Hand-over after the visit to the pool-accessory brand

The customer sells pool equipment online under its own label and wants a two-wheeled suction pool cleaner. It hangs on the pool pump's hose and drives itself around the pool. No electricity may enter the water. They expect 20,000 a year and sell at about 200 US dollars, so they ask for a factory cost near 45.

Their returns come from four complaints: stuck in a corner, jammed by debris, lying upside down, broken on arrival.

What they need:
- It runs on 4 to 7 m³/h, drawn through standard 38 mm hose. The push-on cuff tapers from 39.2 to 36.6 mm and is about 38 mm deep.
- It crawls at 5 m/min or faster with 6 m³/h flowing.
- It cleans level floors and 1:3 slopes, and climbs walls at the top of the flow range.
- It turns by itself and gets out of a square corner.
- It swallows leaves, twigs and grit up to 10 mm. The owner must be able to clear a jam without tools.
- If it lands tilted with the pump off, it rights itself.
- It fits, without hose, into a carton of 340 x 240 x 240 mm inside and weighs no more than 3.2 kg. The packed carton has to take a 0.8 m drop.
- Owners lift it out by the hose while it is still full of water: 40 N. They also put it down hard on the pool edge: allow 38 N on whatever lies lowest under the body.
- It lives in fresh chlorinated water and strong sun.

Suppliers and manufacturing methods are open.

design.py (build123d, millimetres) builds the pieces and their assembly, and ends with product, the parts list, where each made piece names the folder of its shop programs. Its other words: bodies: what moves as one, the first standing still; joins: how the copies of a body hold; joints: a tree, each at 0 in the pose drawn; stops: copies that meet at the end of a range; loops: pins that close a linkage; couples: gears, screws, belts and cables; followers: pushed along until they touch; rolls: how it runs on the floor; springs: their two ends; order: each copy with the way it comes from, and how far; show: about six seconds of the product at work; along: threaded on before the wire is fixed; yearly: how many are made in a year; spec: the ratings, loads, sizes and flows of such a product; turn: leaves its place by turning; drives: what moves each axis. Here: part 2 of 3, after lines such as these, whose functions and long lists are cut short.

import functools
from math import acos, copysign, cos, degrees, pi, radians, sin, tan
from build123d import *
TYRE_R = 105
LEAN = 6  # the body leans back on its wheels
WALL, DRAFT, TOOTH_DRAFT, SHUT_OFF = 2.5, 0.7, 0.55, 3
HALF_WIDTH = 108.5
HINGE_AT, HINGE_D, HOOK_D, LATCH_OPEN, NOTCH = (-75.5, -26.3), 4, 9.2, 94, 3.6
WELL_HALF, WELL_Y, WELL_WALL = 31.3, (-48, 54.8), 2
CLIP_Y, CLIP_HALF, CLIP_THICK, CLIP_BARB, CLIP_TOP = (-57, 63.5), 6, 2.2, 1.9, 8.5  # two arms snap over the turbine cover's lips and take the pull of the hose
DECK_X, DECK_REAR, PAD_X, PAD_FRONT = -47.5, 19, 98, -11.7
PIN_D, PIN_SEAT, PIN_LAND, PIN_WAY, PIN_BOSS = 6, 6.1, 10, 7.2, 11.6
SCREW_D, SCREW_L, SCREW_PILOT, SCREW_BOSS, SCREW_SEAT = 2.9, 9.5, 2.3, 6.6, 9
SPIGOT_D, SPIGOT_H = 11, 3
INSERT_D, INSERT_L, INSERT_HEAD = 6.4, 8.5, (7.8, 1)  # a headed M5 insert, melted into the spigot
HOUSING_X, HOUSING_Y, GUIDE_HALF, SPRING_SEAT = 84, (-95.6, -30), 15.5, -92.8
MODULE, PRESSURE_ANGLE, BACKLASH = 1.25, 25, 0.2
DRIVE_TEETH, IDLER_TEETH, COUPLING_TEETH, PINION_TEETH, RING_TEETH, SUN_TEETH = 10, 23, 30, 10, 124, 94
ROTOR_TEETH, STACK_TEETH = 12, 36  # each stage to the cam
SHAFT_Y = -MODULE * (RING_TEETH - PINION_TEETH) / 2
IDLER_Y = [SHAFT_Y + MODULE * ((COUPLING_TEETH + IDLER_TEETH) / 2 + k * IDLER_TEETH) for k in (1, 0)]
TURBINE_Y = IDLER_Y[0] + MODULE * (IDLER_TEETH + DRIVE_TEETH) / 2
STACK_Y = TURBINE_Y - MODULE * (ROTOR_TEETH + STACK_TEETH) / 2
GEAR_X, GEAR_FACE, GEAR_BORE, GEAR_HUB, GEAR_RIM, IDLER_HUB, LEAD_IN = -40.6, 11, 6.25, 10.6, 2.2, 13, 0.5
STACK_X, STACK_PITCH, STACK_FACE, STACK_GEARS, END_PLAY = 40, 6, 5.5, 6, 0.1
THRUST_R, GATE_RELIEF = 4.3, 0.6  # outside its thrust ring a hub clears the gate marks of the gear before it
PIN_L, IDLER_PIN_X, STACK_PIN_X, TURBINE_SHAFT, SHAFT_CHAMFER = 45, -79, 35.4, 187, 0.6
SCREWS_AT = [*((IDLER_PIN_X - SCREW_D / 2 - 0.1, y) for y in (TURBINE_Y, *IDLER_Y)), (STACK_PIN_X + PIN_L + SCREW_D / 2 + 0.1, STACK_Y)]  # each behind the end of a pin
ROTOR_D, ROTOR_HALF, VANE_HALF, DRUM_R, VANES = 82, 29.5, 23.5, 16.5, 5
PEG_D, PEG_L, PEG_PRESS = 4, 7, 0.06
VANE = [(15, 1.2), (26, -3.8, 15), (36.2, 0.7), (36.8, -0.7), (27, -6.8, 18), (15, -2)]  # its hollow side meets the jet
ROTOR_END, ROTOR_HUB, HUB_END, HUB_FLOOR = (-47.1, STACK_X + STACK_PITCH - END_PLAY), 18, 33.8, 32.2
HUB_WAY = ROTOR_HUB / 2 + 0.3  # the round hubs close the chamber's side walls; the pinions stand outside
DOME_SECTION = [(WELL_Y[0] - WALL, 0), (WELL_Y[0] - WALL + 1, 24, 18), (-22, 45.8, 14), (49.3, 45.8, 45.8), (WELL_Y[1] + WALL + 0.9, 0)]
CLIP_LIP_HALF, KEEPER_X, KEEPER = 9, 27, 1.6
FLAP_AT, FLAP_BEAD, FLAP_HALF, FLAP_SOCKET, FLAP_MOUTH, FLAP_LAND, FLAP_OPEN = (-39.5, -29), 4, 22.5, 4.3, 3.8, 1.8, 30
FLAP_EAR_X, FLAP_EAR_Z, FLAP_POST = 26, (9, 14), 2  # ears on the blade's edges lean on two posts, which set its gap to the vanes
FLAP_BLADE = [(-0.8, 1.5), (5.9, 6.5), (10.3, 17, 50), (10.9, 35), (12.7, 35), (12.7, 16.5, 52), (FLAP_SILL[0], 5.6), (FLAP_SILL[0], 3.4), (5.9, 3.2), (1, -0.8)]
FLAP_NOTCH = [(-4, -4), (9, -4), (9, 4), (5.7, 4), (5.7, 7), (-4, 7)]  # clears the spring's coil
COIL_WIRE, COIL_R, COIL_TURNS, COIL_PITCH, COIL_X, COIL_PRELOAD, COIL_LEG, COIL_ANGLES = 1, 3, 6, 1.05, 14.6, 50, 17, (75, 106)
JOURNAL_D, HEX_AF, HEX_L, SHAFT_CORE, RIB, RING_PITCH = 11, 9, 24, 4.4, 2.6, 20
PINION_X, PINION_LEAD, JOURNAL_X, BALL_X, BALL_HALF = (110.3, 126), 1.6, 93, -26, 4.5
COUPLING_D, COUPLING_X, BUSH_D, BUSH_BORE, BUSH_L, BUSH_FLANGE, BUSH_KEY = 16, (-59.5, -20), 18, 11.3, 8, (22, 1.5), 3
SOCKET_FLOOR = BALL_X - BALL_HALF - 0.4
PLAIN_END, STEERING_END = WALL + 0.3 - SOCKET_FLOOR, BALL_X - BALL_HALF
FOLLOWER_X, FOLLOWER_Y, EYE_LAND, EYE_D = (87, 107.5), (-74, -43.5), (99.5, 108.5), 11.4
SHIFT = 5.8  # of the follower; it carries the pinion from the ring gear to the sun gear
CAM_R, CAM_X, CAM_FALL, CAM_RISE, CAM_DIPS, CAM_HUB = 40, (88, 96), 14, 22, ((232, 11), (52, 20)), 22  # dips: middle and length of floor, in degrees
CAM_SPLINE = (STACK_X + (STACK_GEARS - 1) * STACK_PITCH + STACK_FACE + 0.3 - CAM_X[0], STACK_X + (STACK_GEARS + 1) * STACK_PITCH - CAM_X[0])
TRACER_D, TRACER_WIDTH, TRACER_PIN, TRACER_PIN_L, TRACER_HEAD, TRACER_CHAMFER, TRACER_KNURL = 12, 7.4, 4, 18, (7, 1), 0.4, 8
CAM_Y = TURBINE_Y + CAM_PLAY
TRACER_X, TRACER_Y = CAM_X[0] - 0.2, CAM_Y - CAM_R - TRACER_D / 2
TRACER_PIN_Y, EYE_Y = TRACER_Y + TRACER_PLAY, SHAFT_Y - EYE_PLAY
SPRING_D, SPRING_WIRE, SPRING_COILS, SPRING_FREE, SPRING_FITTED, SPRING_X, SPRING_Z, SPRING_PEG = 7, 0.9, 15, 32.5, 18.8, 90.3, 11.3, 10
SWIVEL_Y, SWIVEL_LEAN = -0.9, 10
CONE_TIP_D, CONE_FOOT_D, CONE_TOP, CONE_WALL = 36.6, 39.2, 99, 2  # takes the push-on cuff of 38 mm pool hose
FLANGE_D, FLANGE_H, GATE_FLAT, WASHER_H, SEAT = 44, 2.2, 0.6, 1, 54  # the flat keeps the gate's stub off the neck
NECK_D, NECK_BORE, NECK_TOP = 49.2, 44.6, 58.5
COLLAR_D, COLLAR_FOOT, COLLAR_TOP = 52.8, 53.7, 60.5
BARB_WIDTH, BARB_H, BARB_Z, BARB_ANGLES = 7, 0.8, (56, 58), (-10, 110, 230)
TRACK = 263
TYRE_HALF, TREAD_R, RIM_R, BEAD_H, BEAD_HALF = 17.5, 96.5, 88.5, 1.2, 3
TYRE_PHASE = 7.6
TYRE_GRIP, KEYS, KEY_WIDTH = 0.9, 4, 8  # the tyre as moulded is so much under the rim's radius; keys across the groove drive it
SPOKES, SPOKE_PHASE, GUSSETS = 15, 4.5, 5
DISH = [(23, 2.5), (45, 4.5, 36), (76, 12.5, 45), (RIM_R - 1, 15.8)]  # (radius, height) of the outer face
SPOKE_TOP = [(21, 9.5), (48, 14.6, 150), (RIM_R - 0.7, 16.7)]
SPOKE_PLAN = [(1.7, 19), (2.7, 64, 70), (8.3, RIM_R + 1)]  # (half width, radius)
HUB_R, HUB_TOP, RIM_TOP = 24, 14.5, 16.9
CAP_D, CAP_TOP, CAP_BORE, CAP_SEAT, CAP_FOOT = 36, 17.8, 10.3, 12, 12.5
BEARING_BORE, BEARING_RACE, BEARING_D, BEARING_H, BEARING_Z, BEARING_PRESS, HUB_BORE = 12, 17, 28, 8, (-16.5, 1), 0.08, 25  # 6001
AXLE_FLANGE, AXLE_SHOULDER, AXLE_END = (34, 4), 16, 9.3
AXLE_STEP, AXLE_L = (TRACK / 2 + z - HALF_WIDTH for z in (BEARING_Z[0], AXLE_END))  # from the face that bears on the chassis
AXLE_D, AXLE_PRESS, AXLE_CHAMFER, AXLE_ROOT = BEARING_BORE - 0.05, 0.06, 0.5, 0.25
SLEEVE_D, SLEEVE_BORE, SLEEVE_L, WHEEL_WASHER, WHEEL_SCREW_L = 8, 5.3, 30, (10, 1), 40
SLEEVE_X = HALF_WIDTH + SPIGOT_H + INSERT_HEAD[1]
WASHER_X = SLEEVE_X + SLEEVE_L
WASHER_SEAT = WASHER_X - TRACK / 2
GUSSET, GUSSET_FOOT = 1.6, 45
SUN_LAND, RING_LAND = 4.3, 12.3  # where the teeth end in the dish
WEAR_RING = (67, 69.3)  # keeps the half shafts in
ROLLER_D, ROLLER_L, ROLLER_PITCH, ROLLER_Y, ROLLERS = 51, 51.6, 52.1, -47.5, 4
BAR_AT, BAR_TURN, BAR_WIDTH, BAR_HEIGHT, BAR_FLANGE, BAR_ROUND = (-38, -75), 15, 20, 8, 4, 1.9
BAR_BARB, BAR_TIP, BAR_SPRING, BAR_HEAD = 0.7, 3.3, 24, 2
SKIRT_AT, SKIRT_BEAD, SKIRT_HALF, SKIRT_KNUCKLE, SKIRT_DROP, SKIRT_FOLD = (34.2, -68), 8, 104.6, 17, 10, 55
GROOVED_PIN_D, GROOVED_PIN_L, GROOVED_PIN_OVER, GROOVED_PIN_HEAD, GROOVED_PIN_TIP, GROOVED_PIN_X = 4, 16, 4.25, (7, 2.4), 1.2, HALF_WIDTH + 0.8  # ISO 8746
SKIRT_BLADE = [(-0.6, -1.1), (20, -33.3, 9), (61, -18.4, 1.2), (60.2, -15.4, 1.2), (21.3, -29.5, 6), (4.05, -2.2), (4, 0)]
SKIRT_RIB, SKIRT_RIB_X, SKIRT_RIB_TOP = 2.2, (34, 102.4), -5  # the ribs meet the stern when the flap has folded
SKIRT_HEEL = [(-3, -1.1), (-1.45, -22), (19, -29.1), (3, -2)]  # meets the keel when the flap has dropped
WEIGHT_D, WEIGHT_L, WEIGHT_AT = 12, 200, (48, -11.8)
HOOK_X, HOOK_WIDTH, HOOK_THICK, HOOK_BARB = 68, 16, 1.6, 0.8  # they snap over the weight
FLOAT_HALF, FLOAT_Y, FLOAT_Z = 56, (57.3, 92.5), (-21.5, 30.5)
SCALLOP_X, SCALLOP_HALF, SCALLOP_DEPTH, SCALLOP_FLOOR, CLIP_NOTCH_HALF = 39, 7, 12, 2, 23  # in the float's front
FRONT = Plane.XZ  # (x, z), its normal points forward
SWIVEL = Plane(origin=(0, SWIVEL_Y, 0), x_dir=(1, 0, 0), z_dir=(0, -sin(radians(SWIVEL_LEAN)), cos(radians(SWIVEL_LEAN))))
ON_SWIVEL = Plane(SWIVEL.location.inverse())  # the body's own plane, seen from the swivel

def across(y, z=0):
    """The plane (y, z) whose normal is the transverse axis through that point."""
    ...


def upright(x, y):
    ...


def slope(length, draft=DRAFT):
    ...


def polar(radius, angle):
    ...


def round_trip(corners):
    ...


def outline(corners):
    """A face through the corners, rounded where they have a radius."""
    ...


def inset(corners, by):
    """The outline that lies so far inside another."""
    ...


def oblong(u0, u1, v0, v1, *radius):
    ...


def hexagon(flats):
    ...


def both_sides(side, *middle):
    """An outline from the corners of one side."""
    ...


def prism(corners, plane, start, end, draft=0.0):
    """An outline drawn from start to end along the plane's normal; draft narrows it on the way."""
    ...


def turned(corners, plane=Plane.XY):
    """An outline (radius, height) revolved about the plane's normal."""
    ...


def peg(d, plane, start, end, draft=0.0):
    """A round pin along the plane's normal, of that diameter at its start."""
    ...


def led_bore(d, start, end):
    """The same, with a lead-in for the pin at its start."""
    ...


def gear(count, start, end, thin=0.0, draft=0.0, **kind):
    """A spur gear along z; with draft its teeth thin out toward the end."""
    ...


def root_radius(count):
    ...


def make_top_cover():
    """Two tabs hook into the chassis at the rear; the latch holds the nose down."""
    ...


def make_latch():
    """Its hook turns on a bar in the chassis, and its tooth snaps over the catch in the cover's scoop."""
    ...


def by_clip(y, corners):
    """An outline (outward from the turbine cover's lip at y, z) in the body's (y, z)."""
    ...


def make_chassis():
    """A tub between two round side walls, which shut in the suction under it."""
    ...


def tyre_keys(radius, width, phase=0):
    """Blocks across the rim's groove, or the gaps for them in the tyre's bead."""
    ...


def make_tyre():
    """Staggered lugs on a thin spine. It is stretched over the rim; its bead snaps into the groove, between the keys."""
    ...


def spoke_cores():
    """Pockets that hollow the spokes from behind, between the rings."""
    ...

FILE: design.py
def make_wheel():
    """One moulding for both sides: a spoked dish with a ring gear (forward) and a sun gear (reverse) behind it."""
    inner, seat_r = -TYRE_HALF, (BEARING_D - BEARING_PRESS) / 2
    sun_r, ring_r = root_radius(SUN_TEETH) - GEAR_RIM, MODULE * (RING_TEETH / 2 + 1.2) + 1.7
    shoulder, wear_top = (BEARING_Z[0] + BEARING_H, BEARING_Z[1]), PINION_X[1] - TRACK / 2 + 0.5
    middle = [(r, z - WALL / 2, *rest) for r, z, *rest in DISH]
    with BuildPart() as spoke:
        add(prism(both_sides(SPOKE_PLAN), Plane.XY, 0, RIM_TOP + 1, 1.5))
        add(prism([*SPOKE_TOP, (SPOKE_TOP[-1][0], middle[-1][1]), *middle[-2:0:-1], (SPOKE_TOP[0][0], middle[0][1])], Plane.YZ, -10, 10), mode=Mode.INTERSECT)
        add(peg(2 * HUB_R - 3, Plane.XY, -1, RIM_TOP), mode=Mode.SUBTRACT)
    with BuildPart() as gusset:
        add(prism(oblong(seat_r + 1.5, GUSSET_FOOT + 5, -GUSSET / 2, GUSSET / 2), Plane.XY, inner + 3, CAP_SEAT - 2, -DRAFT))
        add(prism([(0, inner + 3), (seat_r + 4, inner + 3), (GUSSET_FOOT, 2.5), (HUB_R - 1, 1.5), (HUB_R - 2, CAP_SEAT - 2), (0, CAP_SEAT - 2)], Plane.XZ, -3, 3), mode=Mode.INTERSECT)
    sun = gear(SUN_TEETH, SUN_LAND, inner, -0.15, TOOTH_DRAFT, phase=180 / SUN_TEETH).cut(peg(2 * sun_r, Plane.XY, inner, SUN_LAND, DRAFT))
    annulus = peg(2 * ring_r, Plane.XY, inner, RING_LAND, -DRAFT).cut(gear(RING_TEETH, inner, RING_LAND, -0.06, TOOTH_DRAFT, inside=True))
    with BuildPart() as wheel:
        # Hub with both bearing seats, dish, wear ring and grooved rim are one section
        bore = [(CAP_D / 2 + 0.4, CAP_SEAT - 0.3), (seat_r + 0.5, CAP_SEAT - 0.3), (seat_r, CAP_SEAT - 2), (seat_r, shoulder[1]), (HUB_BORE / 2, shoulder[1]), (HUB_BORE / 2, shoulder[0]), (seat_r, shoulder[0]), (seat_r, inner + 0.6), (seat_r + 0.5, inner)]
        back = [(seat_r + 2.3, inner), (seat_r + 2.6, CAP_SEAT - 2.8), (HUB_R - 3.5, CAP_SEAT - 2.8), (HUB_R - 2.3, 0), (GUSSET_FOOT, 2), (sun_r - 1.5, SUN_LAND), (sun_r + 6.8, SUN_LAND)]
        wear = [(WEAR_RING[0] - 0.2, 7.6), (WEAR_RING[0], wear_top), (WEAR_RING[1], wear_top), (WEAR_RING[1] + 0.2, 8.3), (ring_r - 5, RING_LAND - 1.6), (ring_r - 1, RING_LAND - 0.4), (RIM_R - 3.2, 13)]
        groove = [(RIM_R, -BEAD_HALF), (RIM_R - BEAD_H, 0.6 - BEAD_HALF), (RIM_R - BEAD_H, BEAD_HALF - 0.6), (RIM_R, BEAD_HALF)]
        rim = [(RIM_R - 2.8, inner), (RIM_R - 0.6, inner), (RIM_R, inner + 0.6), *groove, (RIM_R, RIM_TOP), (RIM_R - 0.9, RIM_TOP)]
        face = [*DISH[:0:-1], (HUB_R + 0.3, DISH[0][1]), (HUB_R, HUB_TOP - 1.5, 5.5), (CAP_D / 2 + 0.5, HUB_TOP)]
        add([turned([*bore, *back, *wear, *rim, *face]), *tyre_keys(RIM_R - 0.1, KEY_WIDTH)])
        with Locations(Rot(0, 0, SPOKE_PHASE)), PolarLocations(0, SPOKES):
            add(spoke.part, clean=False)
        add(spoke_cores(), mode=Mode.SUBTRACT, clean=False)
        with PolarLocations(0, GUSSETS):
            add(gusset.part)
        add([sun, annulus], clean=False)
    return wheel.part


def make_hub_cap():
    r, boss, hole, seat = CAP_D / 2, AXLE_SHOULDER / 2 - 0.3, SLEEVE_D / 2 + 0.08, WASHER_SEAT
    outside = [(CAP_BORE / 2, seat), (CAP_BORE / 2 + 0.1, CAP_TOP, 0.4), (12, CAP_TOP - 0.6, 18), (r - 0.1, HUB_TOP + 0.3, 1), (r, CAP_FOOT)]
    inside = [(r - 1.8, CAP_FOOT), (r - 2, HUB_TOP - 0.8), (11.5, CAP_TOP - 2.8, 8), (boss, CAP_TOP - 2.4), (boss - 0.1, AXLE_END)]
    with BuildPart() as cap:
        with BuildSketch(Plane.XZ):
            add(outline([(hole + 0.4, AXLE_END), (hole, AXLE_END + 0.4), (hole, seat), *outside, *inside]))
        revolve(axis=Axis.Z)
    return cap.part


def make_wheel_axle():
    """Moulded round its steel sleeve. Its socket is a light press on the spigot, so that it stays put while the wheel goes on."""
    (flange, thick), r, shoulder, socket = AXLE_FLANGE, AXLE_D / 2, AXLE_SHOULDER / 2, (SPIGOT_D - AXLE_PRESS) / 2
    outside = [(flange / 2, 0), (flange / 2, thick - 1, 0.8), (shoulder, thick, 1), (shoulder, AXLE_STEP), (r, AXLE_STEP, AXLE_ROOT), (r, AXLE_L - AXLE_CHAMFER), (r - AXLE_CHAMFER, AXLE_L)]
    inside = [(SLEEVE_D / 2, AXLE_L), (SLEEVE_D / 2, SLEEVE_X - HALF_WIDTH), (socket, SLEEVE_X - HALF_WIDTH), (socket, 0.3), (socket + 0.3, 0)]
    with BuildPart() as axle:
        with BuildSketch(Plane.XZ):
            add(outline([*outside, *inside]))
        revolve(axis=Axis.Z)
    return axle.part


# ---- Skirts and float


def make_skirt_roller():
    r, half = ROLLER_D / 2, ROLLER_L / 2
    lean = slope(half, TOOTH_DRAFT)
    with BuildPart() as roller:
        with BuildSketch(Plane.XZ):
            add(outline([(r, 0), (r - lean, half, 0.8), (r - WALL + lean, half), (r - WALL, 0), (r - WALL + lean, -half), (r - lean, -half, 0.8)]))
        revolve(axis=Axis.Z)
    return roller.part


def make_roller_bar():
    """An I bar with a head at one end; at the other its flanges spring past the side wall."""
    edge, end = BAR_WIDTH / 2, HALF_WIDTH + 0.2
    with BuildPart() as bar:
        for side in (-1, 1):
            flange = oblong(*sorted((side * edge, side * (edge - BAR_FLANGE))), -BAR_HEIGHT / 2, BAR_HEIGHT / 2, BAR_ROUND)
            add(prism(flange, Plane.YZ, -end, end + BAR_TIP))
            barb = [(end, side * (edge - 1)), (end, side * (edge + 0.2 + BAR_BARB)), (end + 0.6, side * (edge + 0.2 + BAR_BARB)), (end + BAR_TIP, side * (edge - 1))]
            add(prism(barb, Plane.XY, -1.4, 1.4))
        add(prism(oblong(-end, end - BAR_SPRING, 2 - edge, edge - 2), Plane.XY, -WALL / 2, WALL / 2))
        add(prism(oblong(-edge - 1.5, edge + 1.5, -BAR_HEIGHT / 2, BAR_HEIGHT / 2, 3), Plane.YZ, -end - BAR_HEAD, -end))
    return bar.part


def make_rear_flap():
    """Suction and weight press its knee on the floor: it shuts the suction space and bears the drive's reaction. In a corner it folds inside the tyres' circle, so that the body can rear."""
    (y, z), half = WEIGHT_AT, SKIRT_RIB / 2
    rib = [(2, -3), (4, SKIRT_RIB_TOP + 2), (10, SKIRT_RIB_TOP), (y + WEIGHT_D / 2 + 4.3, SKIRT_RIB_TOP, 4), (59.5, -17.3), (21, -29.8)]
    with BuildPart() as flap:
        with BuildSketch(Plane.YZ):
            Circle(SKIRT_BEAD / 2)
            add(outline(SKIRT_BLADE))
        extrude(amount=SKIRT_HALF, both=True)
        for x in (side * x for side in (-1, 1) for x in SKIRT_RIB_X):
            add(prism(rib, Plane.YZ, x - 2, x + 2) & prism(oblong(x - half, x + half, -10, 90), Plane.XY, 0, -32, -TOOTH_DRAFT))
        for x in (-SKIRT_RIB_X[1], SKIRT_RIB_X[1]):
            add(prism(SKIRT_HEEL, Plane.YZ, x - 2, x + 2) & prism(oblong(x - half - 0.3, x + half + 0.3, -10, 90), Plane.XY, 0, -32, TOOTH_DRAFT))
        cradle = both_sides([(WEIGHT_D / 2 + 0.4, 20), (WEIGHT_D / 2 + 0.05, -WEIGHT_D / 2, WEIGHT_D / 2 - 0.2)])
        add(prism(cradle, across(y, z), -WEIGHT_L / 2 - 0.5, WEIGHT_L / 2 + 0.5), mode=Mode.SUBTRACT)
        add(weight_hooks())
        add([*rear_flap_grooves(), *rear_flap_bores(), *hook_windows()], mode=Mode.SUBTRACT)
    return flap.part


def hook_section():
    """One arm of a hook, from the weight's axis."""
    r = WEIGHT_D / 2
    tip = r - HOOK_BARB
    catch = (r**2 - tip**2) ** 0.5 + 0.1
    return [(r + 0.3, -r - 7), (r + 0.1, catch), (tip, catch), (tip, catch + 0.5), (r + 0.4, catch + 2.6), (r + HOOK_THICK, catch + 2.6), (r + HOOK_THICK + 0.6, -r - 7)]


def at_hooks(corners):
    """A section about the weight's axis, cut to the tapered width of each hook."""
    section, top, foot = prism(corners, across(*WEIGHT_AT), -SKIRT_HALF, SKIRT_HALF), WEIGHT_AT[1] + WEIGHT_D / 2, -32
    width = both_sides([(HOOK_WIDTH / 2 + slope(top - foot, SHUT_OFF), foot), (HOOK_WIDTH / 2, top)])
    return [section & prism([(x + u, z) for u, z in width], FRONT, -90, 0) for x in (-HOOK_X, HOOK_X)]


def weight_hooks():
    """Their arms end in the sloping sole."""
    (y0, z0, _), (y1, z1, _) = SKIRT_BLADE[1:3]
    over_sole = prism([(y0, z0 + 1), (y1, z1 + 1), (y1, 0), (y0, 0)], Plane.YZ, -SKIRT_HALF, SKIRT_HALF)
    return [arm & over_sole for side in (-1, 1) for arm in at_hooks([(side * u, v) for u, v in hook_section()])]


def hook_windows():
    """Openings in the sole, through which the barbs are moulded."""
    (u0, v0), (u1, v1) = hook_section()[:2]
    return at_hooks(both_sides([(2 * u0 - u1, 2 * v0 - v1), (u1, v1)]))


def rear_flap_grooves():
    """They core the bead, between cross webs."""
    pitch = 2 * (SKIRT_HALF - SKIRT_KNUCKLE + 1) / 5
    return [prism(oblong(x + 1, x + pitch - 1, -2, 2, 1.5), Plane.XY, SKIRT_BEAD / 2, -1.5, 2) for x in ((k - 2.5) * pitch for k in range(5))]


def rear_flap_bores():
    return [peg(GROOVED_PIN_D - 0.1, across(0), side * (SKIRT_HALF + 1), side * (GROOVED_PIN_X - GROOVED_PIN_L - GROOVED_PIN_D / 2)) for side in (-1, 1)]


def make_flap_weight():
    """It keeps the rear flap on the floor. When the body nods forward it hangs on the dropped flap, outweighs the float and rights the body."""
    with BuildPart() as weight:
        Cylinder(WEIGHT_D / 2, WEIGHT_L, align=(Align.CENTER, Align.CENTER, Align.MIN))
    return weight.part


def make_float():
    """It lightens the cleaner under water, and lifts the tail against the drive's reaction."""
    plan = oblong(-FLOAT_HALF, FLOAT_HALF, *FLOAT_Y, 6)
    with BuildPart() as block:
        add([prism(plan, Plane.XY, 0, FLOAT_Z[0], 2), prism(plan, Plane.XY, 0, FLOAT_Z[1], 5)])
        fillet(block.edges().group_by(Axis.Z)[-1], 3)
        fillet(block.edges().group_by(Axis.Z)[0], 3)
        span = (FLOAT_Y[0] - SCALLOP_DEPTH, FLOAT_Y[0] + SCALLOP_DEPTH)
        add([prism(oblong(x - SCALLOP_HALF, x + SCALLOP_HALF, *span, 5), Plane.XY, SCALLOP_FLOOR, FLOAT_Z[1] + 1, -2) for x in (-SCALLOP_X, SCALLOP_X)], mode=Mode.SUBTRACT)
        add([prism(oblong(-CLIP_NOTCH_HALF, CLIP_NOTCH_HALF, *span, 5), Plane.XY, 0, end + copysign(1, end), -2) for end in FLOAT_Z], mode=Mode.SUBTRACT)
    return block.part


# ---- Turbine and swivel


PEGS_AT = [polar(DRUM_R - 2, 360 * (k + 0.5) / VANES) for k in range(VANES)]  # between the vanes


def rotor_half(way):
    """Vanes, drum, end disc, hub and pinion on one side of the rotor's middle. Pegs join the halves, and deck and gears shut them in."""
    disc, end, rim = way * VANE_HALF, ROTOR_END[way > 0], ROTOR_D / 2
    back, hub, bore, pin = disc + way * WALL, ROTOR_HUB / 2, GEAR_BORE / 2, (PEG_D + PEG_PRESS) / 2
    waist = (way * HUB_FLOOR + end) / 2
    with BuildPart() as half:
        add(turned([(0, disc), (rim, disc), (rim - 0.1, way * ROTOR_HALF), (rim - WALL + 0.1, way * ROTOR_HALF), (rim - WALL, back), (0, back)]))
        add([peg(ROTOR_HUB, Plane.XY, back, way * HUB_END, TOOTH_DRAFT), gear((DRIVE_TEETH, ROTOR_TEETH)[way > 0], way * HUB_END, end, -0.06, TOOTH_DRAFT)])
        add(peg(2 * DRUM_R - 0.6, Plane.XY, 0, disc, -DRAFT).cut(peg(2 * DRUM_R - 4.4, Plane.XY, 0, disc, DRAFT)))
        add(peg(ROTOR_HUB - 1.2, Plane.XY, 0, disc, -DRAFT))
        with PolarLocations(0, VANES):
            add(prism(VANE, Plane.XY, 0, disc, -TOOTH_DRAFT))
            add(prism(oblong(hub - 1.5, DRUM_R - 2, -0.7, 0.7), Plane.XY, 0, disc, -DRAFT))
        add([peg(PEG_D + 3.2, upright(*at), 0, disc, -DRAFT) for at in PEGS_AT])
        add([peg(PEG_D + 1.4, upright(*at), back, PEG_L + 2 if way > 0 else -2, DRAFT) for at in PEGS_AT], mode=Mode.SUBTRACT)
        hollow = [(hub - 2.2, 0), (hub - 2.6, way * (HUB_FLOOR - 1.4)), (bore + 0.08, way * HUB_FLOOR), (bore, waist), (bore + 0.08, end)]
        add(turned([(0, 0), *hollow, (0, end)]), mode=Mode.SUBTRACT)
        if way > 0:
            add([peg(PEG_D, upright(*at), 0, PEG_L + 0.3) for at in PEGS_AT], mode=Mode.SUBTRACT)
        else:
            add([turned([(0, 0), (pin, 0), (pin, PEG_L - 0.8), (pin - LEAD_IN, PEG_L), (0, PEG_L)], upright(*at)) for at in PEGS_AT])
    return half.part


def make_rotor_drive_half():
    return rotor_half(-1)


def make_rotor_steering_half():
    return rotor_half(1)


def make_turbine_shaft():
    with BuildPart() as shaft:
        Cylinder(PIN_D / 2, TURBINE_SHAFT, align=(Align.CENTER, Align.CENTER, Align.MIN))
        chamfer(shaft.edges().filter_by(GeomType.CIRCLE), SHAFT_CHAMFER)
    return shaft.part


def dome(wall):
    """The turbine cover's outside, or with a wall its room, along the swivel's axis."""
    section = inset([(DOME_SECTION[0][0] - 0.4, -10), *DOME_SECTION[1:-1], (DOME_SECTION[-1][0] + 1.9, -10)], wall)
    half = WELL_HALF + WALL - wall
    body = prism(section, Plane.YZ, -50, 50).moved(ON_SWIVEL.location)
    return body & prism(oblong(-half, half, -90, 90), Plane.XY, -16, 70, DRAFT)


def barb_planes():
    """Where the barbs stand on the neck; each points the way that its slide draws"""
    return [Plane(origin=(*polar(NECK_D / 2, angle), 0), x_dir=(0, 0, 1), z_dir=(*polar(1, 90 * round(angle / 90)), 0)) for angle in BARB_ANGLES]


def barb_outline(grow=0.0):
    return oblong(BARB_Z[0] - grow, BARB_Z[1] + grow, -BARB_WIDTH / 2 - grow, BARB_WIDTH / 2 + grow, 0.5 + grow)


def hub_arch():
    """The arches in the turbine cover that close round the rotor's hubs; their rear side leans with the swivel, along which the mould draws."""
    r, lean = HUB_WAY, radians(SWIVEL_LEAN + 1)
    arch = [(-r - 0.1, -2), (-r, r, r - 0.1), (r * tan(pi / 4 - lean / 2), r, r - 0.1), ((r + 2 * sin(lean)) / cos(lean), -2)]
    return prism(arch, across(TURBINE_Y), -WELL_HALF - 2 * WALL, WELL_HALF + 2 * WALL).moved(ON_SWIVEL.location)


def cover_lips():
    """The ledges that the chassis' clips hold."""
    lips = [prism(by_clip(y, [(0, 0), (-0.6, WALL), (-root, WALL), (-root, 0)]), Plane.YZ, -CLIP_LIP_HALF, CLIP_LIP_HALF) for y, root in zip(CLIP_Y, (7.8, 7))]
    return [lip.moved(ON_SWIVEL.location) for lip in lips]


def flap_keepers():
    """Two legs that reach down the well and keep the debris flap's bead in its saddles."""
    y, foot, wall = FLAP_AT[0], FLAP_AT[1] + FLAP_BEAD / 2 + 0.3, WELL_Y[0] + 0.4
    section = [(y - 2.5, foot), (y + 2.5, foot), (y - 6.5, 30), (wall - 2, 30), (wall - 2, 0), (wall, 0)]
    plates = [prism(oblong(x - KEEPER / 2, x + KEEPER / 2, -90, 90), Plane.XY, -22, 45, -TOOTH_DRAFT) for x in (-KEEPER_X, KEEPER_X)]
    inside = dome(WALL / 2).fuse(prism(oblong(-60, 60, -90, 90), ON_SWIVEL, 0, -30))
    return [prism(section, Plane.YZ, -50, 50).moved(ON_SWIVEL.location) & plate & inside for plate in plates]


def make_turbine_cover():
    r, (foot, top) = NECK_D / 2, BARB_Z
    ramp = turned([(r - 0.5, SEAT), (r + BARB_H, SEAT), (r + BARB_H, foot + 0.6), (r - 0.1, top + 0.1), (r - 0.5, top + 0.1)])
    with BuildPart() as cover:
        add(dome(0))
        add(turned([(0, 25), (NECK_D / 2 + 0.4, 25), (NECK_D / 2, NECK_TOP - 0.5), (NECK_D / 2 - 0.5, NECK_TOP), (0, NECK_TOP)]))
        add(dome(WALL), mode=Mode.SUBTRACT)
        throat = CONE_FOOT_D / 2 - CONE_WALL
        add(turned([(0, 20), (NECK_BORE / 2 + 0.3, 20), (NECK_BORE / 2 - 0.2, SEAT - WALL), (throat, SEAT - WALL), (throat, SEAT), (NECK_BORE / 2, SEAT), (NECK_BORE / 2 + 0.1, NECK_TOP), (0, NECK_TOP)]), mode=Mode.SUBTRACT)
        add(prism(oblong(-60, 60, -90, 90), ON_SWIVEL, 0, -30), mode=Mode.SUBTRACT)
        add(hub_arch(), mode=Mode.SUBTRACT)
        add([*cover_lips(), *flap_keepers()])
        add([prism(barb_outline(), plane, -5, 5) & ramp for plane in barb_planes()])
    return cover.part


def make_hose_cone():
    foot, tip, base = CONE_FOOT_D / 2, CONE_TIP_D / 2, SEAT + WASHER_H + 0.1
    with BuildPart() as cone:
        with BuildSketch(Plane.XZ):
            add(outline([(foot - CONE_WALL, base), (FLANGE_D / 2, base), (FLANGE_D / 2, base + FLANGE_H), (foot + 0.1, base + FLANGE_H), (tip, CONE_TOP, 0.8), (tip - CONE_WALL, CONE_TOP, 0.4)]))
        revolve(axis=Axis.Z)
        split(bisect_by=Plane.YZ.offset(FLANGE_D / 2 - GATE_FLAT), keep=Keep.BOTTOM)
    return cone.part


def make_swivel_washer():
    with BuildPart() as washer:
        with BuildSketch():
            Circle(FLANGE_D / 2)
            Circle(CONE_FOOT_D / 2 + 0.3, mode=Mode.SUBTRACT)
        extrude(amount=WASHER_H)
    return washer.part


def make_cone_collar():
    r, bore, hole = COLLAR_D / 2, NECK_D / 2 + 0.15, CONE_FOOT_D / 2 + 0.3
    with BuildPart() as collar:
        with BuildSketch(Plane.XZ):
            add(outline([(bore + 0.6, COLLAR_FOOT), (r, COLLAR_FOOT), (r - 0.1, COLLAR_TOP, 0.8), (hole, COLLAR_TOP), (hole, NECK_TOP), (bore, NECK_TOP), (bore + 0.05, COLLAR_FOOT + 0.8)]))
        revolve(axis=Axis.Z)
        add([prism(barb_outline(0.15), plane, -4, 7) for plane in barb_planes()], mode=Mode.SUBTRACT)
    return collar.part


def coil_end(leg, along=0.0):
    """Where a leg of the flap's spring leaves the coil, or a point so far along it: (y, z) from the flap's axis."""
    (y, z), (dy, dz) = polar(COIL_R, COIL_ANGLES[leg] + (-90, 90)[leg]), polar(along, COIL_ANGLES[leg])
    return y + dy, z + dz


COIL_BEND = 360 * COIL_TURNS + 180 + COIL_ANGLES[0] - COIL_ANGLES[1]
COIL_ENDS_X = (COIL_X, COIL_X + COIL_PITCH * COIL_BEND / 360)


def make_debris_flap():
    """Its spring holds it close to the vane tips against the jet; stones and leaves swing it aside."""
    pad = Plane(across(*coil_end(0, COIL_LEG - 1.5)).location * Rot(0, 0, COIL_ANGLES[0]))
    with BuildPart() as flap:
        add(prism(FLAP_BLADE, Plane.YZ, -FLAP_HALF, FLAP_HALF))
        add(prism(FLAP_BLADE, Plane.YZ, -FLAP_EAR_X, FLAP_EAR_X) & prism(oblong(-WELL_HALF, WELL_HALF, *FLAP_EAR_Z), FRONT, 0, -15))
        add(prism(FLAP_NOTCH, Plane.YZ, COIL_X - 1.1, FLAP_HALF), mode=Mode.SUBTRACT)
        add(peg(FLAP_BEAD, across(0), 0.8 - WELL_HALF, WELL_HALF - 0.8))
        add(prism([(-1.2, -COIL_WIRE / 2), (1.2, -COIL_WIRE / 2), (2.6, -3.2), (-2.6, -3.2)], pad, COIL_X - 2.5, COIL_X + 2.5))  # the spring's leg bears here
    return flap.part


def make_flap_spring():
    """It lies on the debris flap's bead, and winds tighter as the flap opens."""
    with BuildPart() as spring:
        add(turned(oblong(COIL_R - COIL_WIRE / 2, COIL_R + COIL_WIRE / 2, COIL_ENDS_X[0] - COIL_WIRE / 2 - 0.02, COIL_ENDS_X[1] + COIL_WIRE / 2 + 0.02, 0.45), across(0)))
        for leg, x in enumerate(COIL_ENDS_X):
            add(peg(COIL_WIRE - 0.02, Plane(origin=(x, *coil_end(leg)), z_dir=(0, *polar(1, COIL_ANGLES[leg]))), 0, COIL_LEG))
    return spring.part


# ---- Gear train


def web_recesses(count, hub, face):
    """Rings cored out of both faces of a gear, so that its web stands in the middle."""
    rim, lean = root_radius(count) - GEAR_RIM, slope(face / 2, 1)
    return [turned([(hub / 2 + lean, way * WALL / 2), (rim - lean, way * WALL / 2), (rim, way * (face / 2 + 1)), (hub / 2, way * (face / 2 + 1))]) for way in (-1, 1)]


def make_idler_gear():
    with BuildPart() as idler:
        add(gear(IDLER_TEETH, -GEAR_FACE / 2, GEAR_FACE / 2, draft=TOOTH_DRAFT))
        add(web_recesses(IDLER_TEETH, GEAR_HUB, GEAR_FACE), mode=Mode.SUBTRACT)
        add([peg(GEAR_HUB + 0.3, Plane.XY, 0, way * IDLER_HUB / 2, 1) for way in (-1, 1)])
        add(led_bore(GEAR_BORE, -IDLER_HUB / 2, IDLER_HUB / 2), mode=Mode.SUBTRACT)
    return idler.part

def make_coupling_gear():
    """Its hub runs in the deck; one socket takes the plain half shaft, the other the ball of the steering half shaft."""
    left, right = (x - GEAR_X for x in COUPLING_X)
    floor = SOCKET_FLOOR - GEAR_X
    with BuildPart() as coupling:
        add(gear(COUPLING_TEETH, -GEAR_FACE / 2, GEAR_FACE / 2, draft=TOOTH_DRAFT, phase=180 / COUPLING_TEETH))
        add(web_recesses(COUPLING_TEETH, COUPLING_D + 2.4, GEAR_FACE), mode=Mode.SUBTRACT)
        thrust = DECK_X + 0.4 - GEAR_X
        add(turned([(0, left), (COUPLING_D / 2 - 0.6, left), (COUPLING_D / 2 - 0.12, left + 0.6), (COUPLING_D / 2, thrust), (COUPLING_D / 2 + 1.1, thrust), (COUPLING_D / 2 + 1.1, 0), (COUPLING_D / 2, GEAR_FACE / 2), (COUPLING_D / 2 - 0.2, right), (0, right)]))
        add(prism(hexagon(HEX_AF + 0.1), Plane.XY, floor - WALL, left, -TOOTH_DRAFT), mode=Mode.SUBTRACT)
        add(prism(hexagon(HEX_AF + 0.15), Plane.XY, floor, right, -TOOTH_DRAFT), mode=Mode.SUBTRACT)
    return coupling.part


def half_shaft(inner_end, ball):
    """A cross-ribbed shaft along z, with its pinion at the outer end and a hexagon or a six-sided ball at the inner."""
    r, head = JOURNAL_D / 2, inner_end + (2 * BALL_HALF if ball else HEX_L)
    with BuildPart() as shaft:
        add(gear(PINION_TEETH, *PINION_X, -0.05, TOOTH_DRAFT))
        add(turned([(r + 3, PINION_X[1] - 1.5 * PINION_LEAD), (r + 3, PINION_X[1]), (r, PINION_X[1])]), mode=Mode.SUBTRACT)  # leads the wheel's teeth in
        add(peg(JOURNAL_D, Plane.XY, JOURNAL_X, PINION_X[0]))
        ribs = [prism(oblong(-r, r, -RIB / 2, RIB / 2), Plane.XY, head - 1, JOURNAL_X), prism(both_sides([(RIB / 2 - 0.1, -r), (RIB / 2, 0), (RIB / 2 - 0.1, r)]), Plane.XY, head - 1, JOURNAL_X)]
        neck = HEX_AF / 2 - 0.3
        add(ribs[0].fuse(ribs[1]) & turned([(0, head - 1), (neck, head - 1), (neck, head + 3), (r - 0.1, head + 7), (r - 0.1, JOURNAL_X), (0, JOURNAL_X)]))
        for z in range(JOURNAL_X - RING_PITCH, round(head + 8), -RING_PITCH):
            add(turned([(0, z - 1.1), (r, z - 1), (r, z + 1), (0, z + 1.1)]))
        if ball:
            middle = inner_end + BALL_HALF
            add([prism(hexagon(HEX_AF), Plane.XY, middle, end, 6) for end in (inner_end, head)])
        else:
            add(prism(hexagon(HEX_AF + 0.1), Plane.XY, head, inner_end, TOOTH_DRAFT / 4))
        add(shaft_cores(inner_end, head), mode=Mode.SUBTRACT)
    return shaft.part


def shaft_cores(inner_end, head):
    return [peg(SHAFT_CORE + 0.6, Plane.XY, PINION_X[1] + 1, JOURNAL_X + WALL, DRAFT), peg(SHAFT_CORE, Plane.XY, inner_end - 1, head - WALL, DRAFT)]


def make_plain_half_shaft():
    return half_shaft(PLAIN_END, ball=False)


def make_steering_half_shaft():
    return half_shaft(STEERING_END, ball=True)


def make_shaft_bush():
    """A slip fit: its key stops it turning, and the pinion shuts its flange in."""
    r, (flange, thick) = BUSH_D / 2 - 0.08, BUSH_FLANGE
    with BuildPart() as bush:
        with BuildSketch(Plane.XZ):
            add(outline([(BUSH_BORE / 2, thick), (flange / 2, thick), (flange / 2, 0), (r, 0), (r, 0.8 - BUSH_L), (r - 0.5, -BUSH_L), (BUSH_BORE / 2, -BUSH_L)]))
        revolve(axis=Axis.Z)
        add(prism(oblong(-BUSH_KEY / 2, BUSH_KEY / 2, r - 1, flange / 2 - 0.3), Plane.XY, 0, -BUSH_KEY))
    return bush.part


def make_reduction_gear():
    """Six of these, in turn on the reduction pin and the turbine shaft, slow the cam down."""
    rim = root_radius(STACK_TEETH) - GEAR_RIM
    with BuildPart() as stage:
        add(gear(STACK_TEETH, 0, STACK_FACE, phase=180 / STACK_TEETH))
        add(gear(ROTOR_TEETH, STACK_FACE, 2 * STACK_PITCH - END_PLAY))
        add(turned([(GEAR_HUB / 2, 0), (rim, 0), (rim - 0.1, STACK_FACE - WALL), (GEAR_HUB / 2 + 0.1, STACK_FACE - WALL)]), mode=Mode.SUBTRACT)
        add(turned(oblong(THRUST_R, GEAR_HUB / 2 + 1, 0, GATE_RELIEF)), mode=Mode.SUBTRACT)
        add(led_bore(GEAR_BORE, 0, 2 * STACK_PITCH), mode=Mode.SUBTRACT)
    return stage.part


def cam_outline():
    """Long dwells for forward drive, and dips in which the steering wheel runs backward."""
    def dwell(radius, start, end, corner, lead):
        half = (end - start) / 2
        return [(*polar(radius / cos(radians(lead)), start), corner), (*polar(radius / cos(radians(half - lead)), start + half), radius), (*polar(radius / cos(radians(lead)), end), corner)]

    corners = []
    for _, (middle, floor), (following, next_floor) in round_trip(sorted(CAM_DIPS)):
        corners += dwell(CAM_R - SHIFT, middle - floor / 2, middle + floor / 2, TRACER_D / 2 + 0.5, 4)
        corners += dwell(CAM_R, middle + floor / 2 + CAM_RISE, middle + (following - middle) % 360 - next_floor / 2 - CAM_FALL, 6, 4)
    return corners


def make_steering_cam():
    """The pinion of the last reduction gear is its spline."""
    face = CAM_X[1] - CAM_X[0]
    mouth, floor = CAM_SPLINE
    with BuildPart() as cam:
        with BuildSketch():
            add(outline(cam_outline()))
        extrude(amount=face, taper=TOOTH_DRAFT)
        add(prism(inset(cam_outline(), 3), Plane.XY, face + 1, WALL, 1), mode=Mode.SUBTRACT)
        add(peg(CAM_HUB, Plane.XY, 0, mouth, DRAFT))
        add(peg(CAM_HUB - 2 * WALL, Plane.XY, WALL + 1, floor + WALL, 1), mode=Mode.SUBTRACT)
        add(peg(GEAR_HUB, Plane.XY, floor + 1, PAD_X - 0.2 - CAM_X[0], DRAFT))
        add(gear(ROTOR_TEETH, mouth, floor, -0.12), mode=Mode.SUBTRACT)
        add(led_bore(GEAR_BORE, floor, PAD_X - CAM_X[0]), mode=Mode.SUBTRACT)
    return cam.part


def make_cam_follower():
    """Carries the free end of the steering half shaft in a round eye, whose play lets the shaft swing to the sun gear."""
    (inner, outer), thrust = FOLLOWER_X, PINION_X[0] - 0.6
    frame = oblong(*FOLLOWER_Y, 0.3 - GUIDE_HALF, GUIDE_HALF - 0.3, 1)
    eye, tip, pin = EYE_D / 2, FOLLOWER_Y[0] - SPRING_PEG, across(TRACER_PIN_Y)
    blade = [(y, z) for z, y in both_sides([(2.37, FOLLOWER_Y[0] + 1), (2.25, tip + 2), (1.4, tip)])]  # guides a spring, and grips its last coil
    with BuildPart() as follower:
        add(prism(frame, Plane.YZ, outer, inner, DRAFT))
        add(prism(inset(frame, WALL + 0.2), Plane.YZ, outer - 3, inner - 1, -DRAFT), mode=Mode.SUBTRACT)
        add([peg(EYE_D + 2 * WALL + 0.4, across(EYE_Y), outer, end, DRAFT) for end in (EYE_LAND[0] - 2, thrust)])
        add(prism([(FOLLOWER_Y[1] - 1, -7), (TRACER_PIN_Y + 4.6, -4.2, 4), (TRACER_PIN_Y + 4.6, 4.2, 4), (FOLLOWER_Y[1] - 1, 7)], Plane.YZ, outer, outer - 3, 1))
        add(peg(8.2, pin, outer - 1, CAM_X[1] + 0.2, DRAFT))
        add(prism(oblong(EYE_Y + eye + 1, TRACER_PIN_Y - 3, -WALL / 2, WALL / 2), Plane.YZ, outer - 1, CAM_X[1] + 0.5, DRAFT))  # a rib from eye to pin keeps the roller square under the springs
        add([peg(TRACER_PIN - 0.1, pin, TRACER_X + TRACER_PIN_L, CAM_X[1]), peg(TRACER_PIN + 0.2, pin, CAM_X[1], CAM_X[1] + 2, 4)], mode=Mode.SUBTRACT)
        add([prism(blade, across(0, z), SPRING_X - 1.1, SPRING_X + 1.1) for z in (-SPRING_Z, SPRING_Z)])
        lean = slope((EYE_LAND[1] - EYE_LAND[0]) / 2, TOOTH_DRAFT)
        bore = [(eye + 1, inner - 1), (eye + 0.5, EYE_LAND[0] - 2), (eye + lean, EYE_LAND[0]), (eye, sum(EYE_LAND) / 2), (eye + lean, EYE_LAND[1]), (eye + LEAD_IN, thrust)]
        add(turned([(0, inner - 1), *bore, (0, thrust)], across(EYE_Y)), mode=Mode.SUBTRACT)
    return follower.part


def make_follower_roller():
    half = TRACER_WIDTH / 2
    with BuildPart() as roller:
        with BuildSketch(Plane.XZ):
            add(outline([(TRACER_PIN / 2 + 0.13, -half), (TRACER_D / 2, -half, 0.4), (TRACER_D / 2 + slope(2 * half, TOOTH_DRAFT), half, 0.2), (TRACER_PIN / 2 + 0.13, half)]))
        revolve(axis=Axis.Z)
    return roller.part


def make_roller_pin():
    """Its knurled end is pressed to the floor of its hole, which leaves the roller free."""
    with BuildPart() as pin:
        Cylinder(TRACER_PIN / 2, TRACER_PIN_L, align=(Align.CENTER, Align.CENTER, Align.MIN))
        chamfer(pin.edges().sort_by(Axis.Z)[-1], TRACER_CHAMFER)
        Cylinder(TRACER_HEAD[0] / 2, TRACER_HEAD[1], align=(Align.CENTER, Align.CENTER, Align.MAX))
    return pin.part


def ring(outside, bore, start, end):
    with BuildPart() as part:
        with BuildSketch(Plane.XY.offset(start)):
            Circle(outside / 2)
            Circle(bore / 2, mode=Mode.SUBTRACT)
        extrude(amount=end - start)
    return part.part


def make_follower_spring():
    return ring(SPRING_D, SPRING_D - 2 * SPRING_WIRE, 0, SPRING_FITTED)


# ---- Bought parts


def make_dowel(d, length):  # ISO 2338
    with BuildPart() as pin:
        Cylinder(d / 2, length, align=(Align.CENTER, Align.CENTER, Align.MIN))
        chamfer(pin.edges().filter_by(GeomType.CIRCLE), d / 10)
    return pin.part


def make_bearing_ring(outside, bore):  # 6001
    with BuildPart() as race:
        Cylinder(outside / 2, BEARING_H, align=(Align.CENTER, Align.CENTER, Align.MIN))
        Hole(bore / 2)
        chamfer(race.edges().filter_by(GeomType.CIRCLE), 0.3)
    return race.part


def make_flap_pin():  # ISO 8746
    (head_d, head), d = GROOVED_PIN_HEAD, GROOVED_PIN_D
    with BuildPart() as pin:
        with BuildSketch():
            Circle(d / 2)
            for side in (-17, 17):  # a ridge stands up on both sides of each groove
                with PolarLocations(GROOVED_PIN_OVER / 2 - 0.07 * d, 3, start_angle=side - 90):
                    Circle(0.07 * d)
            with PolarLocations(d / 2, 3, start_angle=-90):
                Rectangle(0.2 * d, 0.2 * d, rotation=45, mode=Mode.SUBTRACT)
        extrude(amount=GROOVED_PIN_TIP - GROOVED_PIN_L)
        with Locations((0, 0, GROOVED_PIN_TIP / 2 - GROOVED_PIN_L)):
            Cone(0.38 * d, 0.49 * d, GROOVED_PIN_TIP)
        with BuildSketch(Plane.XZ):
            with BuildLine():
                TangentArc((0, head), (head_d / 2, 0), tangent=(1, 0))
                Polyline((head_d / 2, 0), (0, 0), (0, head))
            make_face()
        revolve(axis=Axis.Z)
    return pin.part


def make_wheel_insert():  # headed heat-set insert M5
    (head_d, head), r = INSERT_HEAD, INSERT_D / 2
    with BuildPart() as insert:
        add(turned([(2.5, -INSERT_L), (r - 0.3, -INSERT_L), (r, 0.5 - INSERT_L), (r, 0), (head_d / 2, 0), (head_d / 2, head), (2.5, head)]))
    return insert.part


def make_axle_sleeve():  # spacer sleeve for M5
    return ring(SLEEVE_D, SLEEVE_BORE, 0, SLEEVE_L)


def make_wheel_washer():  # ISO 7089 M5
    return ring(WHEEL_WASHER[0], SLEEVE_BORE, 0, WHEEL_WASHER[1])


def make_pin_screw():  # pan-head tapping screw
    with BuildPart() as screw:
        add(turned([(0, -SCREW_L), (0.3, -SCREW_L), (SCREW_D / 2, 2.3 - SCREW_L), (SCREW_D / 2, 0), (2.75, 0), (2.75, 1.4), (1.8, 2.4), (0, 2.4)]))
        add([prism(oblong(-a, a, -b, b), Plane.XY, 1.2, 2.5) for a, b in ((1.4, 0.3), (0.3, 1.4))], mode=Mode.SUBTRACT)
    return screw.part


def make_wheel_screw():  # ISO 4762 M5
    with BuildPart() as screw:
        add(turned([(0, -WHEEL_SCREW_L), (1.9, -WHEEL_SCREW_L), (2.5, 0.6 - WHEEL_SCREW_L), (2.5, 0), (4.25, 0), (4.25, 4.6), (3.85, 5), (0, 5)]))
        add(prism(hexagon(4), Plane.XY, 2.3, 5), mode=Mode.SUBTRACT)
    return screw.part


# ---- Assembly

BODY = Pos(0, 0, TYRE_R) * Rot(-LEAN, 0, 0)
SIDES = (Rot(0, 0, 180), Location())  # the plain side, the steering side
WHEEL_TURNS = (-360 / RING_TEETH, 0)


def on_axis(x, y, z=0, turn=0, side=SIDES[1]):
    """The place of a piece whose own z lies along a transverse axis."""
    return BODY * Pos(0, y, z) * side * across(0).offset(x).location * Rot(0, 0, turn)


def point(x, y, z):
    return [round(v, 3) for v in (BODY * Pos(x, y, z)).position]


def way(x, y, z):
    return [round(v, 5) for v in (Rot(-LEAN, 0, 0) * Pos(x, y, z)).position]


ROLLER_X = [(k - (ROLLERS - 1) / 2) * ROLLER_PITCH for k in range(ROLLERS)]
STACK_AT = [(STACK_X + k * STACK_PITCH, CAM_Y if k == STACK_GEARS - 1 else (STACK_Y, TURBINE_Y)[k % 2]) for k in range(STACK_GEARS)]
SPRING_Y = SPRING_SEAT + slope(HALF_WIDTH - SPRING_X)

if __name__ == "__main__":
    wheel, tyre, cap, axle, roller, washer = make_wheel(), make_tyre(), make_hub_cap(), make_wheel_axle(), make_skirt_roller(), make_swivel_washer()
    idler, stage, spring, pin_screw, wheel_screw = make_idler_gear(), make_reduction_gear(), make_follower_spring(), make_pin_screw(), make_wheel_screw()
    inner_ring, outer_ring = make_bearing_ring(BEARING_RACE, BEARING_BORE), make_bearing_ring(BEARING_D, BEARING_RACE + 0.2)
    insert, sleeve, wheel_washer, gear_pin, flap_pin = make_wheel_insert(), make_axle_sleeve(), make_wheel_washer(), make_dowel(PIN_D, PIN_L), make_flap_pin()
    swivel = BODY * SWIVEL.location
    assembly = Compound(children=[
        BODY * make_chassis(),  # Chassis-1
        BODY * make_top_cover(),  # Top cover-1
        BODY * make_latch(),  # Latch-1
        BODY * make_float(),  # Float-1
        swivel * make_turbine_cover(),  # Turbine cover-1
        swivel * make_hose_cone(),  # Hose cone-1
        *[swivel * Pos(0, 0, z) * washer for z in (SEAT, NECK_TOP - WASHER_H - 0.1)],  # Swivel washer
        swivel * make_cone_collar(),  # Cone collar-1
        BODY * Pos(0, *FLAP_AT) * make_debris_flap(),  # Debris flap-1
        BODY * Pos(0, *FLAP_AT) * make_flap_spring(),  # Flap spring-1
        on_axis(0, TURBINE_Y) * make_rotor_drive_half(),  # Rotor drive half-1
        on_axis(0, TURBINE_Y) * make_rotor_steering_half(),  # Rotor steering half-1
        on_axis(IDLER_PIN_X, TURBINE_Y) * make_turbine_shaft(),  # Turbine shaft-1
        *[on_axis(GEAR_X, y, turn=180) * idler for y in IDLER_Y],  # Idler gear
        *[on_axis(IDLER_PIN_X, y) * gear_pin for y in IDLER_Y],  # Idler pin
        on_axis(GEAR_X, SHAFT_Y) * make_coupling_gear(),  # Coupling gear-1
        on_axis(0, SHAFT_Y, side=SIDES[0]) * make_plain_half_shaft(),  # Plain half shaft-1
        on_axis(HALF_WIDTH, SHAFT_Y, side=SIDES[0]) * make_shaft_bush(),  # Shaft bush-1
        on_axis(0, SHAFT_Y) * make_steering_half_shaft(),  # Steering half shaft-1
        *[on_axis(*at) * stage for at in STACK_AT],  # Reduction gear
        on_axis(STACK_PIN_X, STACK_Y) * gear_pin,  # Reduction pin-1
        *[BODY * Pos(*at, SCREW_SEAT) * pin_screw for at in SCREWS_AT],  # Pin screw
        on_axis(CAM_X[0], CAM_Y) * make_steering_cam(),  # Steering cam-1
        BODY * make_cam_follower(),  # Cam follower-1
        on_axis(sum(CAM_X) / 2, TRACER_Y) * make_follower_roller(),  # Follower roller-1
        on_axis(TRACER_X, TRACER_PIN_Y) * make_roller_pin(),  # Roller pin-1
        *[BODY * Pos(SPRING_X, SPRING_Y, z) * Rot(-90, 0, 0) * spring for z in (-SPRING_Z, SPRING_Z)],  # Follower spring
        *[on_axis(HALF_WIDTH + SPIGOT_H, 0, side=side) * insert for side in SIDES],  # Wheel insert
        *[on_axis(SLEEVE_X, 0, side=side) * sleeve for side in SIDES],  # Axle sleeve
        *[on_axis(HALF_WIDTH, 0, side=side) * axle for side in SIDES],  # Wheel axle
        *[on_axis(TRACK / 2 + z, 0, side=side) * inner_ring for side in SIDES for z in BEARING_Z],  # Bearing inner ring
        *[on_axis(TRACK / 2 + z, 0, side=side) * outer_ring for side in SIDES for z in BEARING_Z],  # Bearing outer ring
        *[on_axis(TRACK / 2, 0, turn=turn, side=side) * wheel for side, turn in zip(SIDES, WHEEL_TURNS)],  # Wheel
        *[on_axis(TRACK / 2, 0, turn=turn + TYRE_PHASE, side=side) * tyre for side, turn in zip(SIDES, WHEEL_TURNS)],  # Tyre
        *[on_axis(TRACK / 2, 0, side=side) * cap for side in SIDES],  # Hub cap
        *[on_axis(WASHER_X, 0, side=side) * wheel_washer for side in SIDES],  # Wheel washer
        *[on_axis(WASHER_X + WHEEL_WASHER[1], 0, side=side) * wheel_screw for side in SIDES],  # Wheel screw
        BODY * Pos(0, *BAR_AT) * Rot(BAR_TURN, 0, 0) * make_roller_bar(),  # Roller bar-1
        *[across(ROLLER_Y, ROLLER_D / 2).offset(x).location * roller for x in ROLLER_X],  # Skirt roller
        BODY * Pos(0, *SKIRT_AT) * make_rear_flap(),  # Rear flap-1
        BODY * Pos(0, *SKIRT_AT) * across(*WEIGHT_AT).offset(-WEIGHT_L / 2).location * make_flap_weight(),  # Flap weight-1
        *[on_axis(GROOVED_PIN_X, *SKIRT_AT, side=side) * flap_pin for side in SIDES],  # Flap pin
    ])

X, UP, FORWARD, REARWARD = [1, 0, 0], way(0, 0, 1), way(0, -1, 0), way(0, 1, 0)
OUTWARD = ([-1, 0, 0], [1, 0, 0])
SWIVEL_AXIS = way(*SWIVEL.z_dir)
GREY, BLACK, ORANGE, WHITE = "#3b3b3e plastic", "#1d1d20 plastic", "#ff7410 plastic", "#efece2 plastic"
POM, STEEL = "acetal (POM)", "stainless steel 316"  # acetal and PP that see the sun are UV-stabilised grades
WHEEL_RATIO = COUPLING_TEETH / DRIVE_TEETH * RING_TEETH / PINION_TEETH


def made(name, material, finish, **more):
    return {name: {"folder": name.lower().replace(" ", "_"), "material": material, "finish": finish, **more}}


def hinge(name, at, on="frame", moves=None, axis=X, **more):
    return {"name": name, "type": "hinge", "on": on, "moves": moves or name, "at": at, "axis": axis, **more}


def mesh(follows, drive, ratio, *between):
    return {"follows": follows, "drive": drive, "ratio": ratio, "between": list(between)}


def put(*copies, **how):
    return {"put": list(copies), **how}


def running(wheel_turn):
    """The turbine and the skirt rollers when the wheels have turned so far forward."""
    return {"turbine": -wheel_turn * WHEEL_RATIO, **{f"roller {k + 1}": wheel_turn * 2 * TYRE_R / ROLLER_D for k in range(ROLLERS)}}


def coil_tip(leg):
    y, z = coil_end(leg, COIL_LEG)
    return point(COIL_ENDS_X[leg], FLAP_AT[0] + y, FLAP_AT[1] + z)


def moves(*steps):
    return [way(*step) for step in steps]


STAGES = [f"reduction {k + 1}" for k in range(STACK_GEARS)]
BEARING = {"bought": "plastic ball bearing 6001, 12 x 28 x 8, acetal races, glass balls, runs in water", "material": POM, "finish": WHITE}

product = {
    "name": "Suction pool cleaner",
    "yearly": 20000,
    "pieces": {
        **made("Chassis", "ASA", GREY),
        **made("Top cover", "ASA", "#12307a plastic"),
        **made("Latch", POM, ORANGE),
        **made("Float", "foam", "#e8e6c8 plastic"),
        **made("Turbine cover", "ABS", GREY),
        **made("Hose cone", POM, "#26282e plastic"),
        **made("Swivel washer", "HDPE", WHITE),
        **made("Cone collar", POM, "#26282e plastic"),
        **made("Debris flap", POM, BLACK),
        **made("Flap spring", "stainless spring steel 301", "stainless steel", flexible=True),  # 316 spring wire for salt pools
        **made("Rotor drive half", POM, WHITE),
        **made("Rotor steering half", POM, WHITE),
        **made("Turbine shaft", STEEL, "stainless steel"),
        **made("Idler gear", POM, WHITE),
        **made("Coupling gear", POM, WHITE),
        **made("Plain half shaft", "PBT-GF30", BLACK),
        **made("Steering half shaft", "PBT-GF30", BLACK),
        **made("Shaft bush", POM, BLACK),
        **made("Reduction gear", POM, WHITE),
        **made("Steering cam", POM, WHITE),
        **made("Cam follower", POM, BLACK),
        **made("Follower roller", POM, WHITE),
        **made("Roller pin", STEEL, "stainless steel"),
        **made("Follower spring", "stainless steel 304", "stainless steel"),  # 316 spring wire for salt pools
        **made("Wheel axle", "PBT-GF30", BLACK),
        **made("Wheel", POM, "#8d939a plastic"),
        **made("Tyre", "TPU", "#1a1918 rubber"),
        **made("Hub cap", POM, ORANGE),
        **made("Roller bar", POM, BLACK),
        **made("Skirt roller", "PVC", "#242328 plastic"),  # rigid PVC, 1.4 g/cm3: the rollers sink to the floor
        **made("Rear flap", "PP", BLACK),
        **made("Flap weight", STEEL, "stainless steel"),
        "Idler pin": {"bought": f"ISO2338 {PIN_D}x{PIN_L}", "material": STEEL, "finish": "stainless steel"},
        "Reduction pin": {"bought": f"ISO2338 {PIN_D}x{PIN_L}", "material": STEEL, "finish": "stainless steel"},
        "Flap pin": {"bought": "grooved pin 4 x 16, round head, stainless A4, ISO 8746", "material": STEEL, "finish": "stainless steel", "grams": 2},
        "Pin screw": {"bought": "TAPPING 2.9x9.5", "material": STEEL, "finish": "stainless steel"},
        "Wheel screw": {"bought": f"ISO4762 M5x{WHEEL_SCREW_L}", "material": STEEL, "finish": "stainless steel"},
        "Wheel washer": {"bought": "ISO7089 M5", "material": STEEL, "finish": "stainless steel"},
        "Axle sleeve": {"bought": f"spacer sleeve M5 x {SLEEVE_L}, bore {SLEEVE_BORE}, outside {SLEEVE_D}, stainless A4", "material": STEEL, "finish": "stainless steel", "grams": 7},
        "Wheel insert": {"bought": "headed heat-set insert M5 x 9.5, knurled, stainless A4", "material": STEEL, "finish": "stainless steel", "grams": 1.5,
                         "threads": [{"male": False, "d": 5, "pitch": 0.8, "from": [0, 0, INSERT_HEAD[1]], "to": [0, 0, -INSERT_L]}]},
        "Bearing inner ring": {**BEARING, "grams": 1.5},
        "Bearing outer ring": {**BEARING, "grams": 3.5},
    },
    "bodies": {
        "frame": ["Chassis-1"],
        "turbine": ["Rotor drive half-1", "Rotor steering half-1"],
        "first idler": ["Idler gear-1"],
        "second idler": ["Idler gear-2"],
        "drive shaft": ["Coupling gear-1", "Plain half shaft-1"],
        "steering shaft": ["Steering half shaft-1"],
        "plain wheel": ["Wheel-1", "Tyre-1", "Bearing outer ring-1", "Bearing outer ring-2"],
        "steering wheel": ["Wheel-2", "Tyre-2", "Bearing outer ring-3", "Bearing outer ring-4"],
        **{name: [f"Reduction gear-{k + 1}"] for k, name in enumerate(STAGES[:-1])},
        "cam": ["Reduction gear-6", "Steering cam-1"],
        "follower": ["Cam follower-1", "Roller pin-1"],
        "follower roller": ["Follower roller-1"],
        "hose swivel": ["Hose cone-1"],
        "latch": ["Latch-1"],
        "debris flap": ["Debris flap-1"],
        "rear flap": ["Rear flap-1", "Flap weight-1", "Flap pin-1", "Flap pin-2"],
        **{f"roller {k + 1}": [f"Skirt roller-{k + 1}"] for k in range(ROLLERS)},
    },
    "joins": [
        ["Rotor drive half-1", "Rotor steering half-1", "press"],
        ["Roller pin-1", "Cam follower-1", "press"],
        ["Top cover-1", "Chassis-1", "snap"],  # the two rear tabs; they unhook when the nose is lifted and drawn forward
        ["Latch-1", "Top cover-1", "snap"],  # the tooth, which a finger frees: no lasting join
        ["Latch-1", "Chassis-1", "snap"],  # the hook, which turns on its bar: no rigid join
        ["Cone collar-1", "Turbine cover-1", "snap"],
        ["Turbine cover-1", "Chassis-1", "snap"],
        ["Flap weight-1", "Rear flap-1", "snap"],
        *[[f"Wheel insert-{k}", "Chassis-1", "press"] for k in (1, 2)],  # set hot
        *[[f"Wheel axle-{k}", f"Axle sleeve-{k}", "overmould"] for k in (1, 2)],
        *[[f"Wheel axle-{k}", "Chassis-1", "press"] for k in (1, 2)],
        ["Roller bar-1", "Chassis-1", "snap"],
        *[[f"Tyre-{k}", f"Wheel-{k}", "snap"] for k in (1, 2)],
        *[[f"Flap pin-{k}", "Rear flap-1", "press"] for k in (1, 2)],
        *[[f"Bearing outer ring-{k + 1}", f"Wheel-{k // 2 + 1}", "press"] for k in range(4)],
    ],
    "joints": [
        hinge("turbine", point(0, TURBINE_Y, 0)),
        hinge("first idler", point(GEAR_X, IDLER_Y[0], 0)),
        hinge("second idler", point(GEAR_X, IDLER_Y[1], 0)),
        hinge("drive shaft", point(GEAR_X, SHAFT_Y, 0)),
        hinge("plain wheel", point(-TRACK / 2, 0, 0)),
        hinge("steering wheel", point(TRACK / 2, 0, 0)),
        *[hinge(name, point(*at, 0)) for name, at in zip([*STAGES[:-1], "cam"], STACK_AT)],
        {"name": "follower", "type": "slide", "on": "frame", "moves": "follower", "at": point(EYE_LAND[1], SHAFT_Y, 0), "axis": REARWARD, "range": [0, SHIFT]},
        hinge("follower roller", point(sum(CAM_X) / 2, TRACER_Y, 0), on="follower"),
        {"name": "steering shaft", "type": "ball", "on": "drive shaft", "moves": "steering shaft", "at": point(BALL_X, SHAFT_Y, 0), "axis": X, "range": {"tilt": [-2.5, 2.5], "lean": [-2.5, 2.5], "turn": [0, 0]}},
        hinge("hose swivel", point(0, SWIVEL_Y, 0), axis=SWIVEL_AXIS),
        hinge("latch", point(0, *HINGE_AT), range=[0, LATCH_OPEN], holds_by=["Latch-1", "Top cover-1"]),
        hinge("debris flap", point(0, *FLAP_AT), range=[0, FLAP_OPEN]),
        hinge("rear flap", point(0, *SKIRT_AT), range=[-SKIRT_DROP, SKIRT_FOLD], holds_by="load", lifted=True),  # it drops as the body nods forward or leaves the floor, and folds as the body rears
        # Each roller also floats some 20 mm round its bar, back against the keel and up inside the tyre's circle; only its spin is listed
        *[hinge(f"roller {k + 1}", [x, ROLLER_Y, ROLLER_D / 2], slack=True) for k, x in enumerate(ROLLER_X)],
    ],
    "stops": [{"joint": "rear flap", "at": at, "between": ["Rear flap-1", "Chassis-1"]} for at in (-SKIRT_DROP, SKIRT_FOLD)] + [{"joint": "debris flap", "at": 0, "between": ["Debris flap-1", "Chassis-1"]}],
    "loops": [{"between": ["follower", "steering shaft"], "type": "slot", "at": point(EYE_LAND[1], SHAFT_Y, 0), "axis": UP, "along": X}],
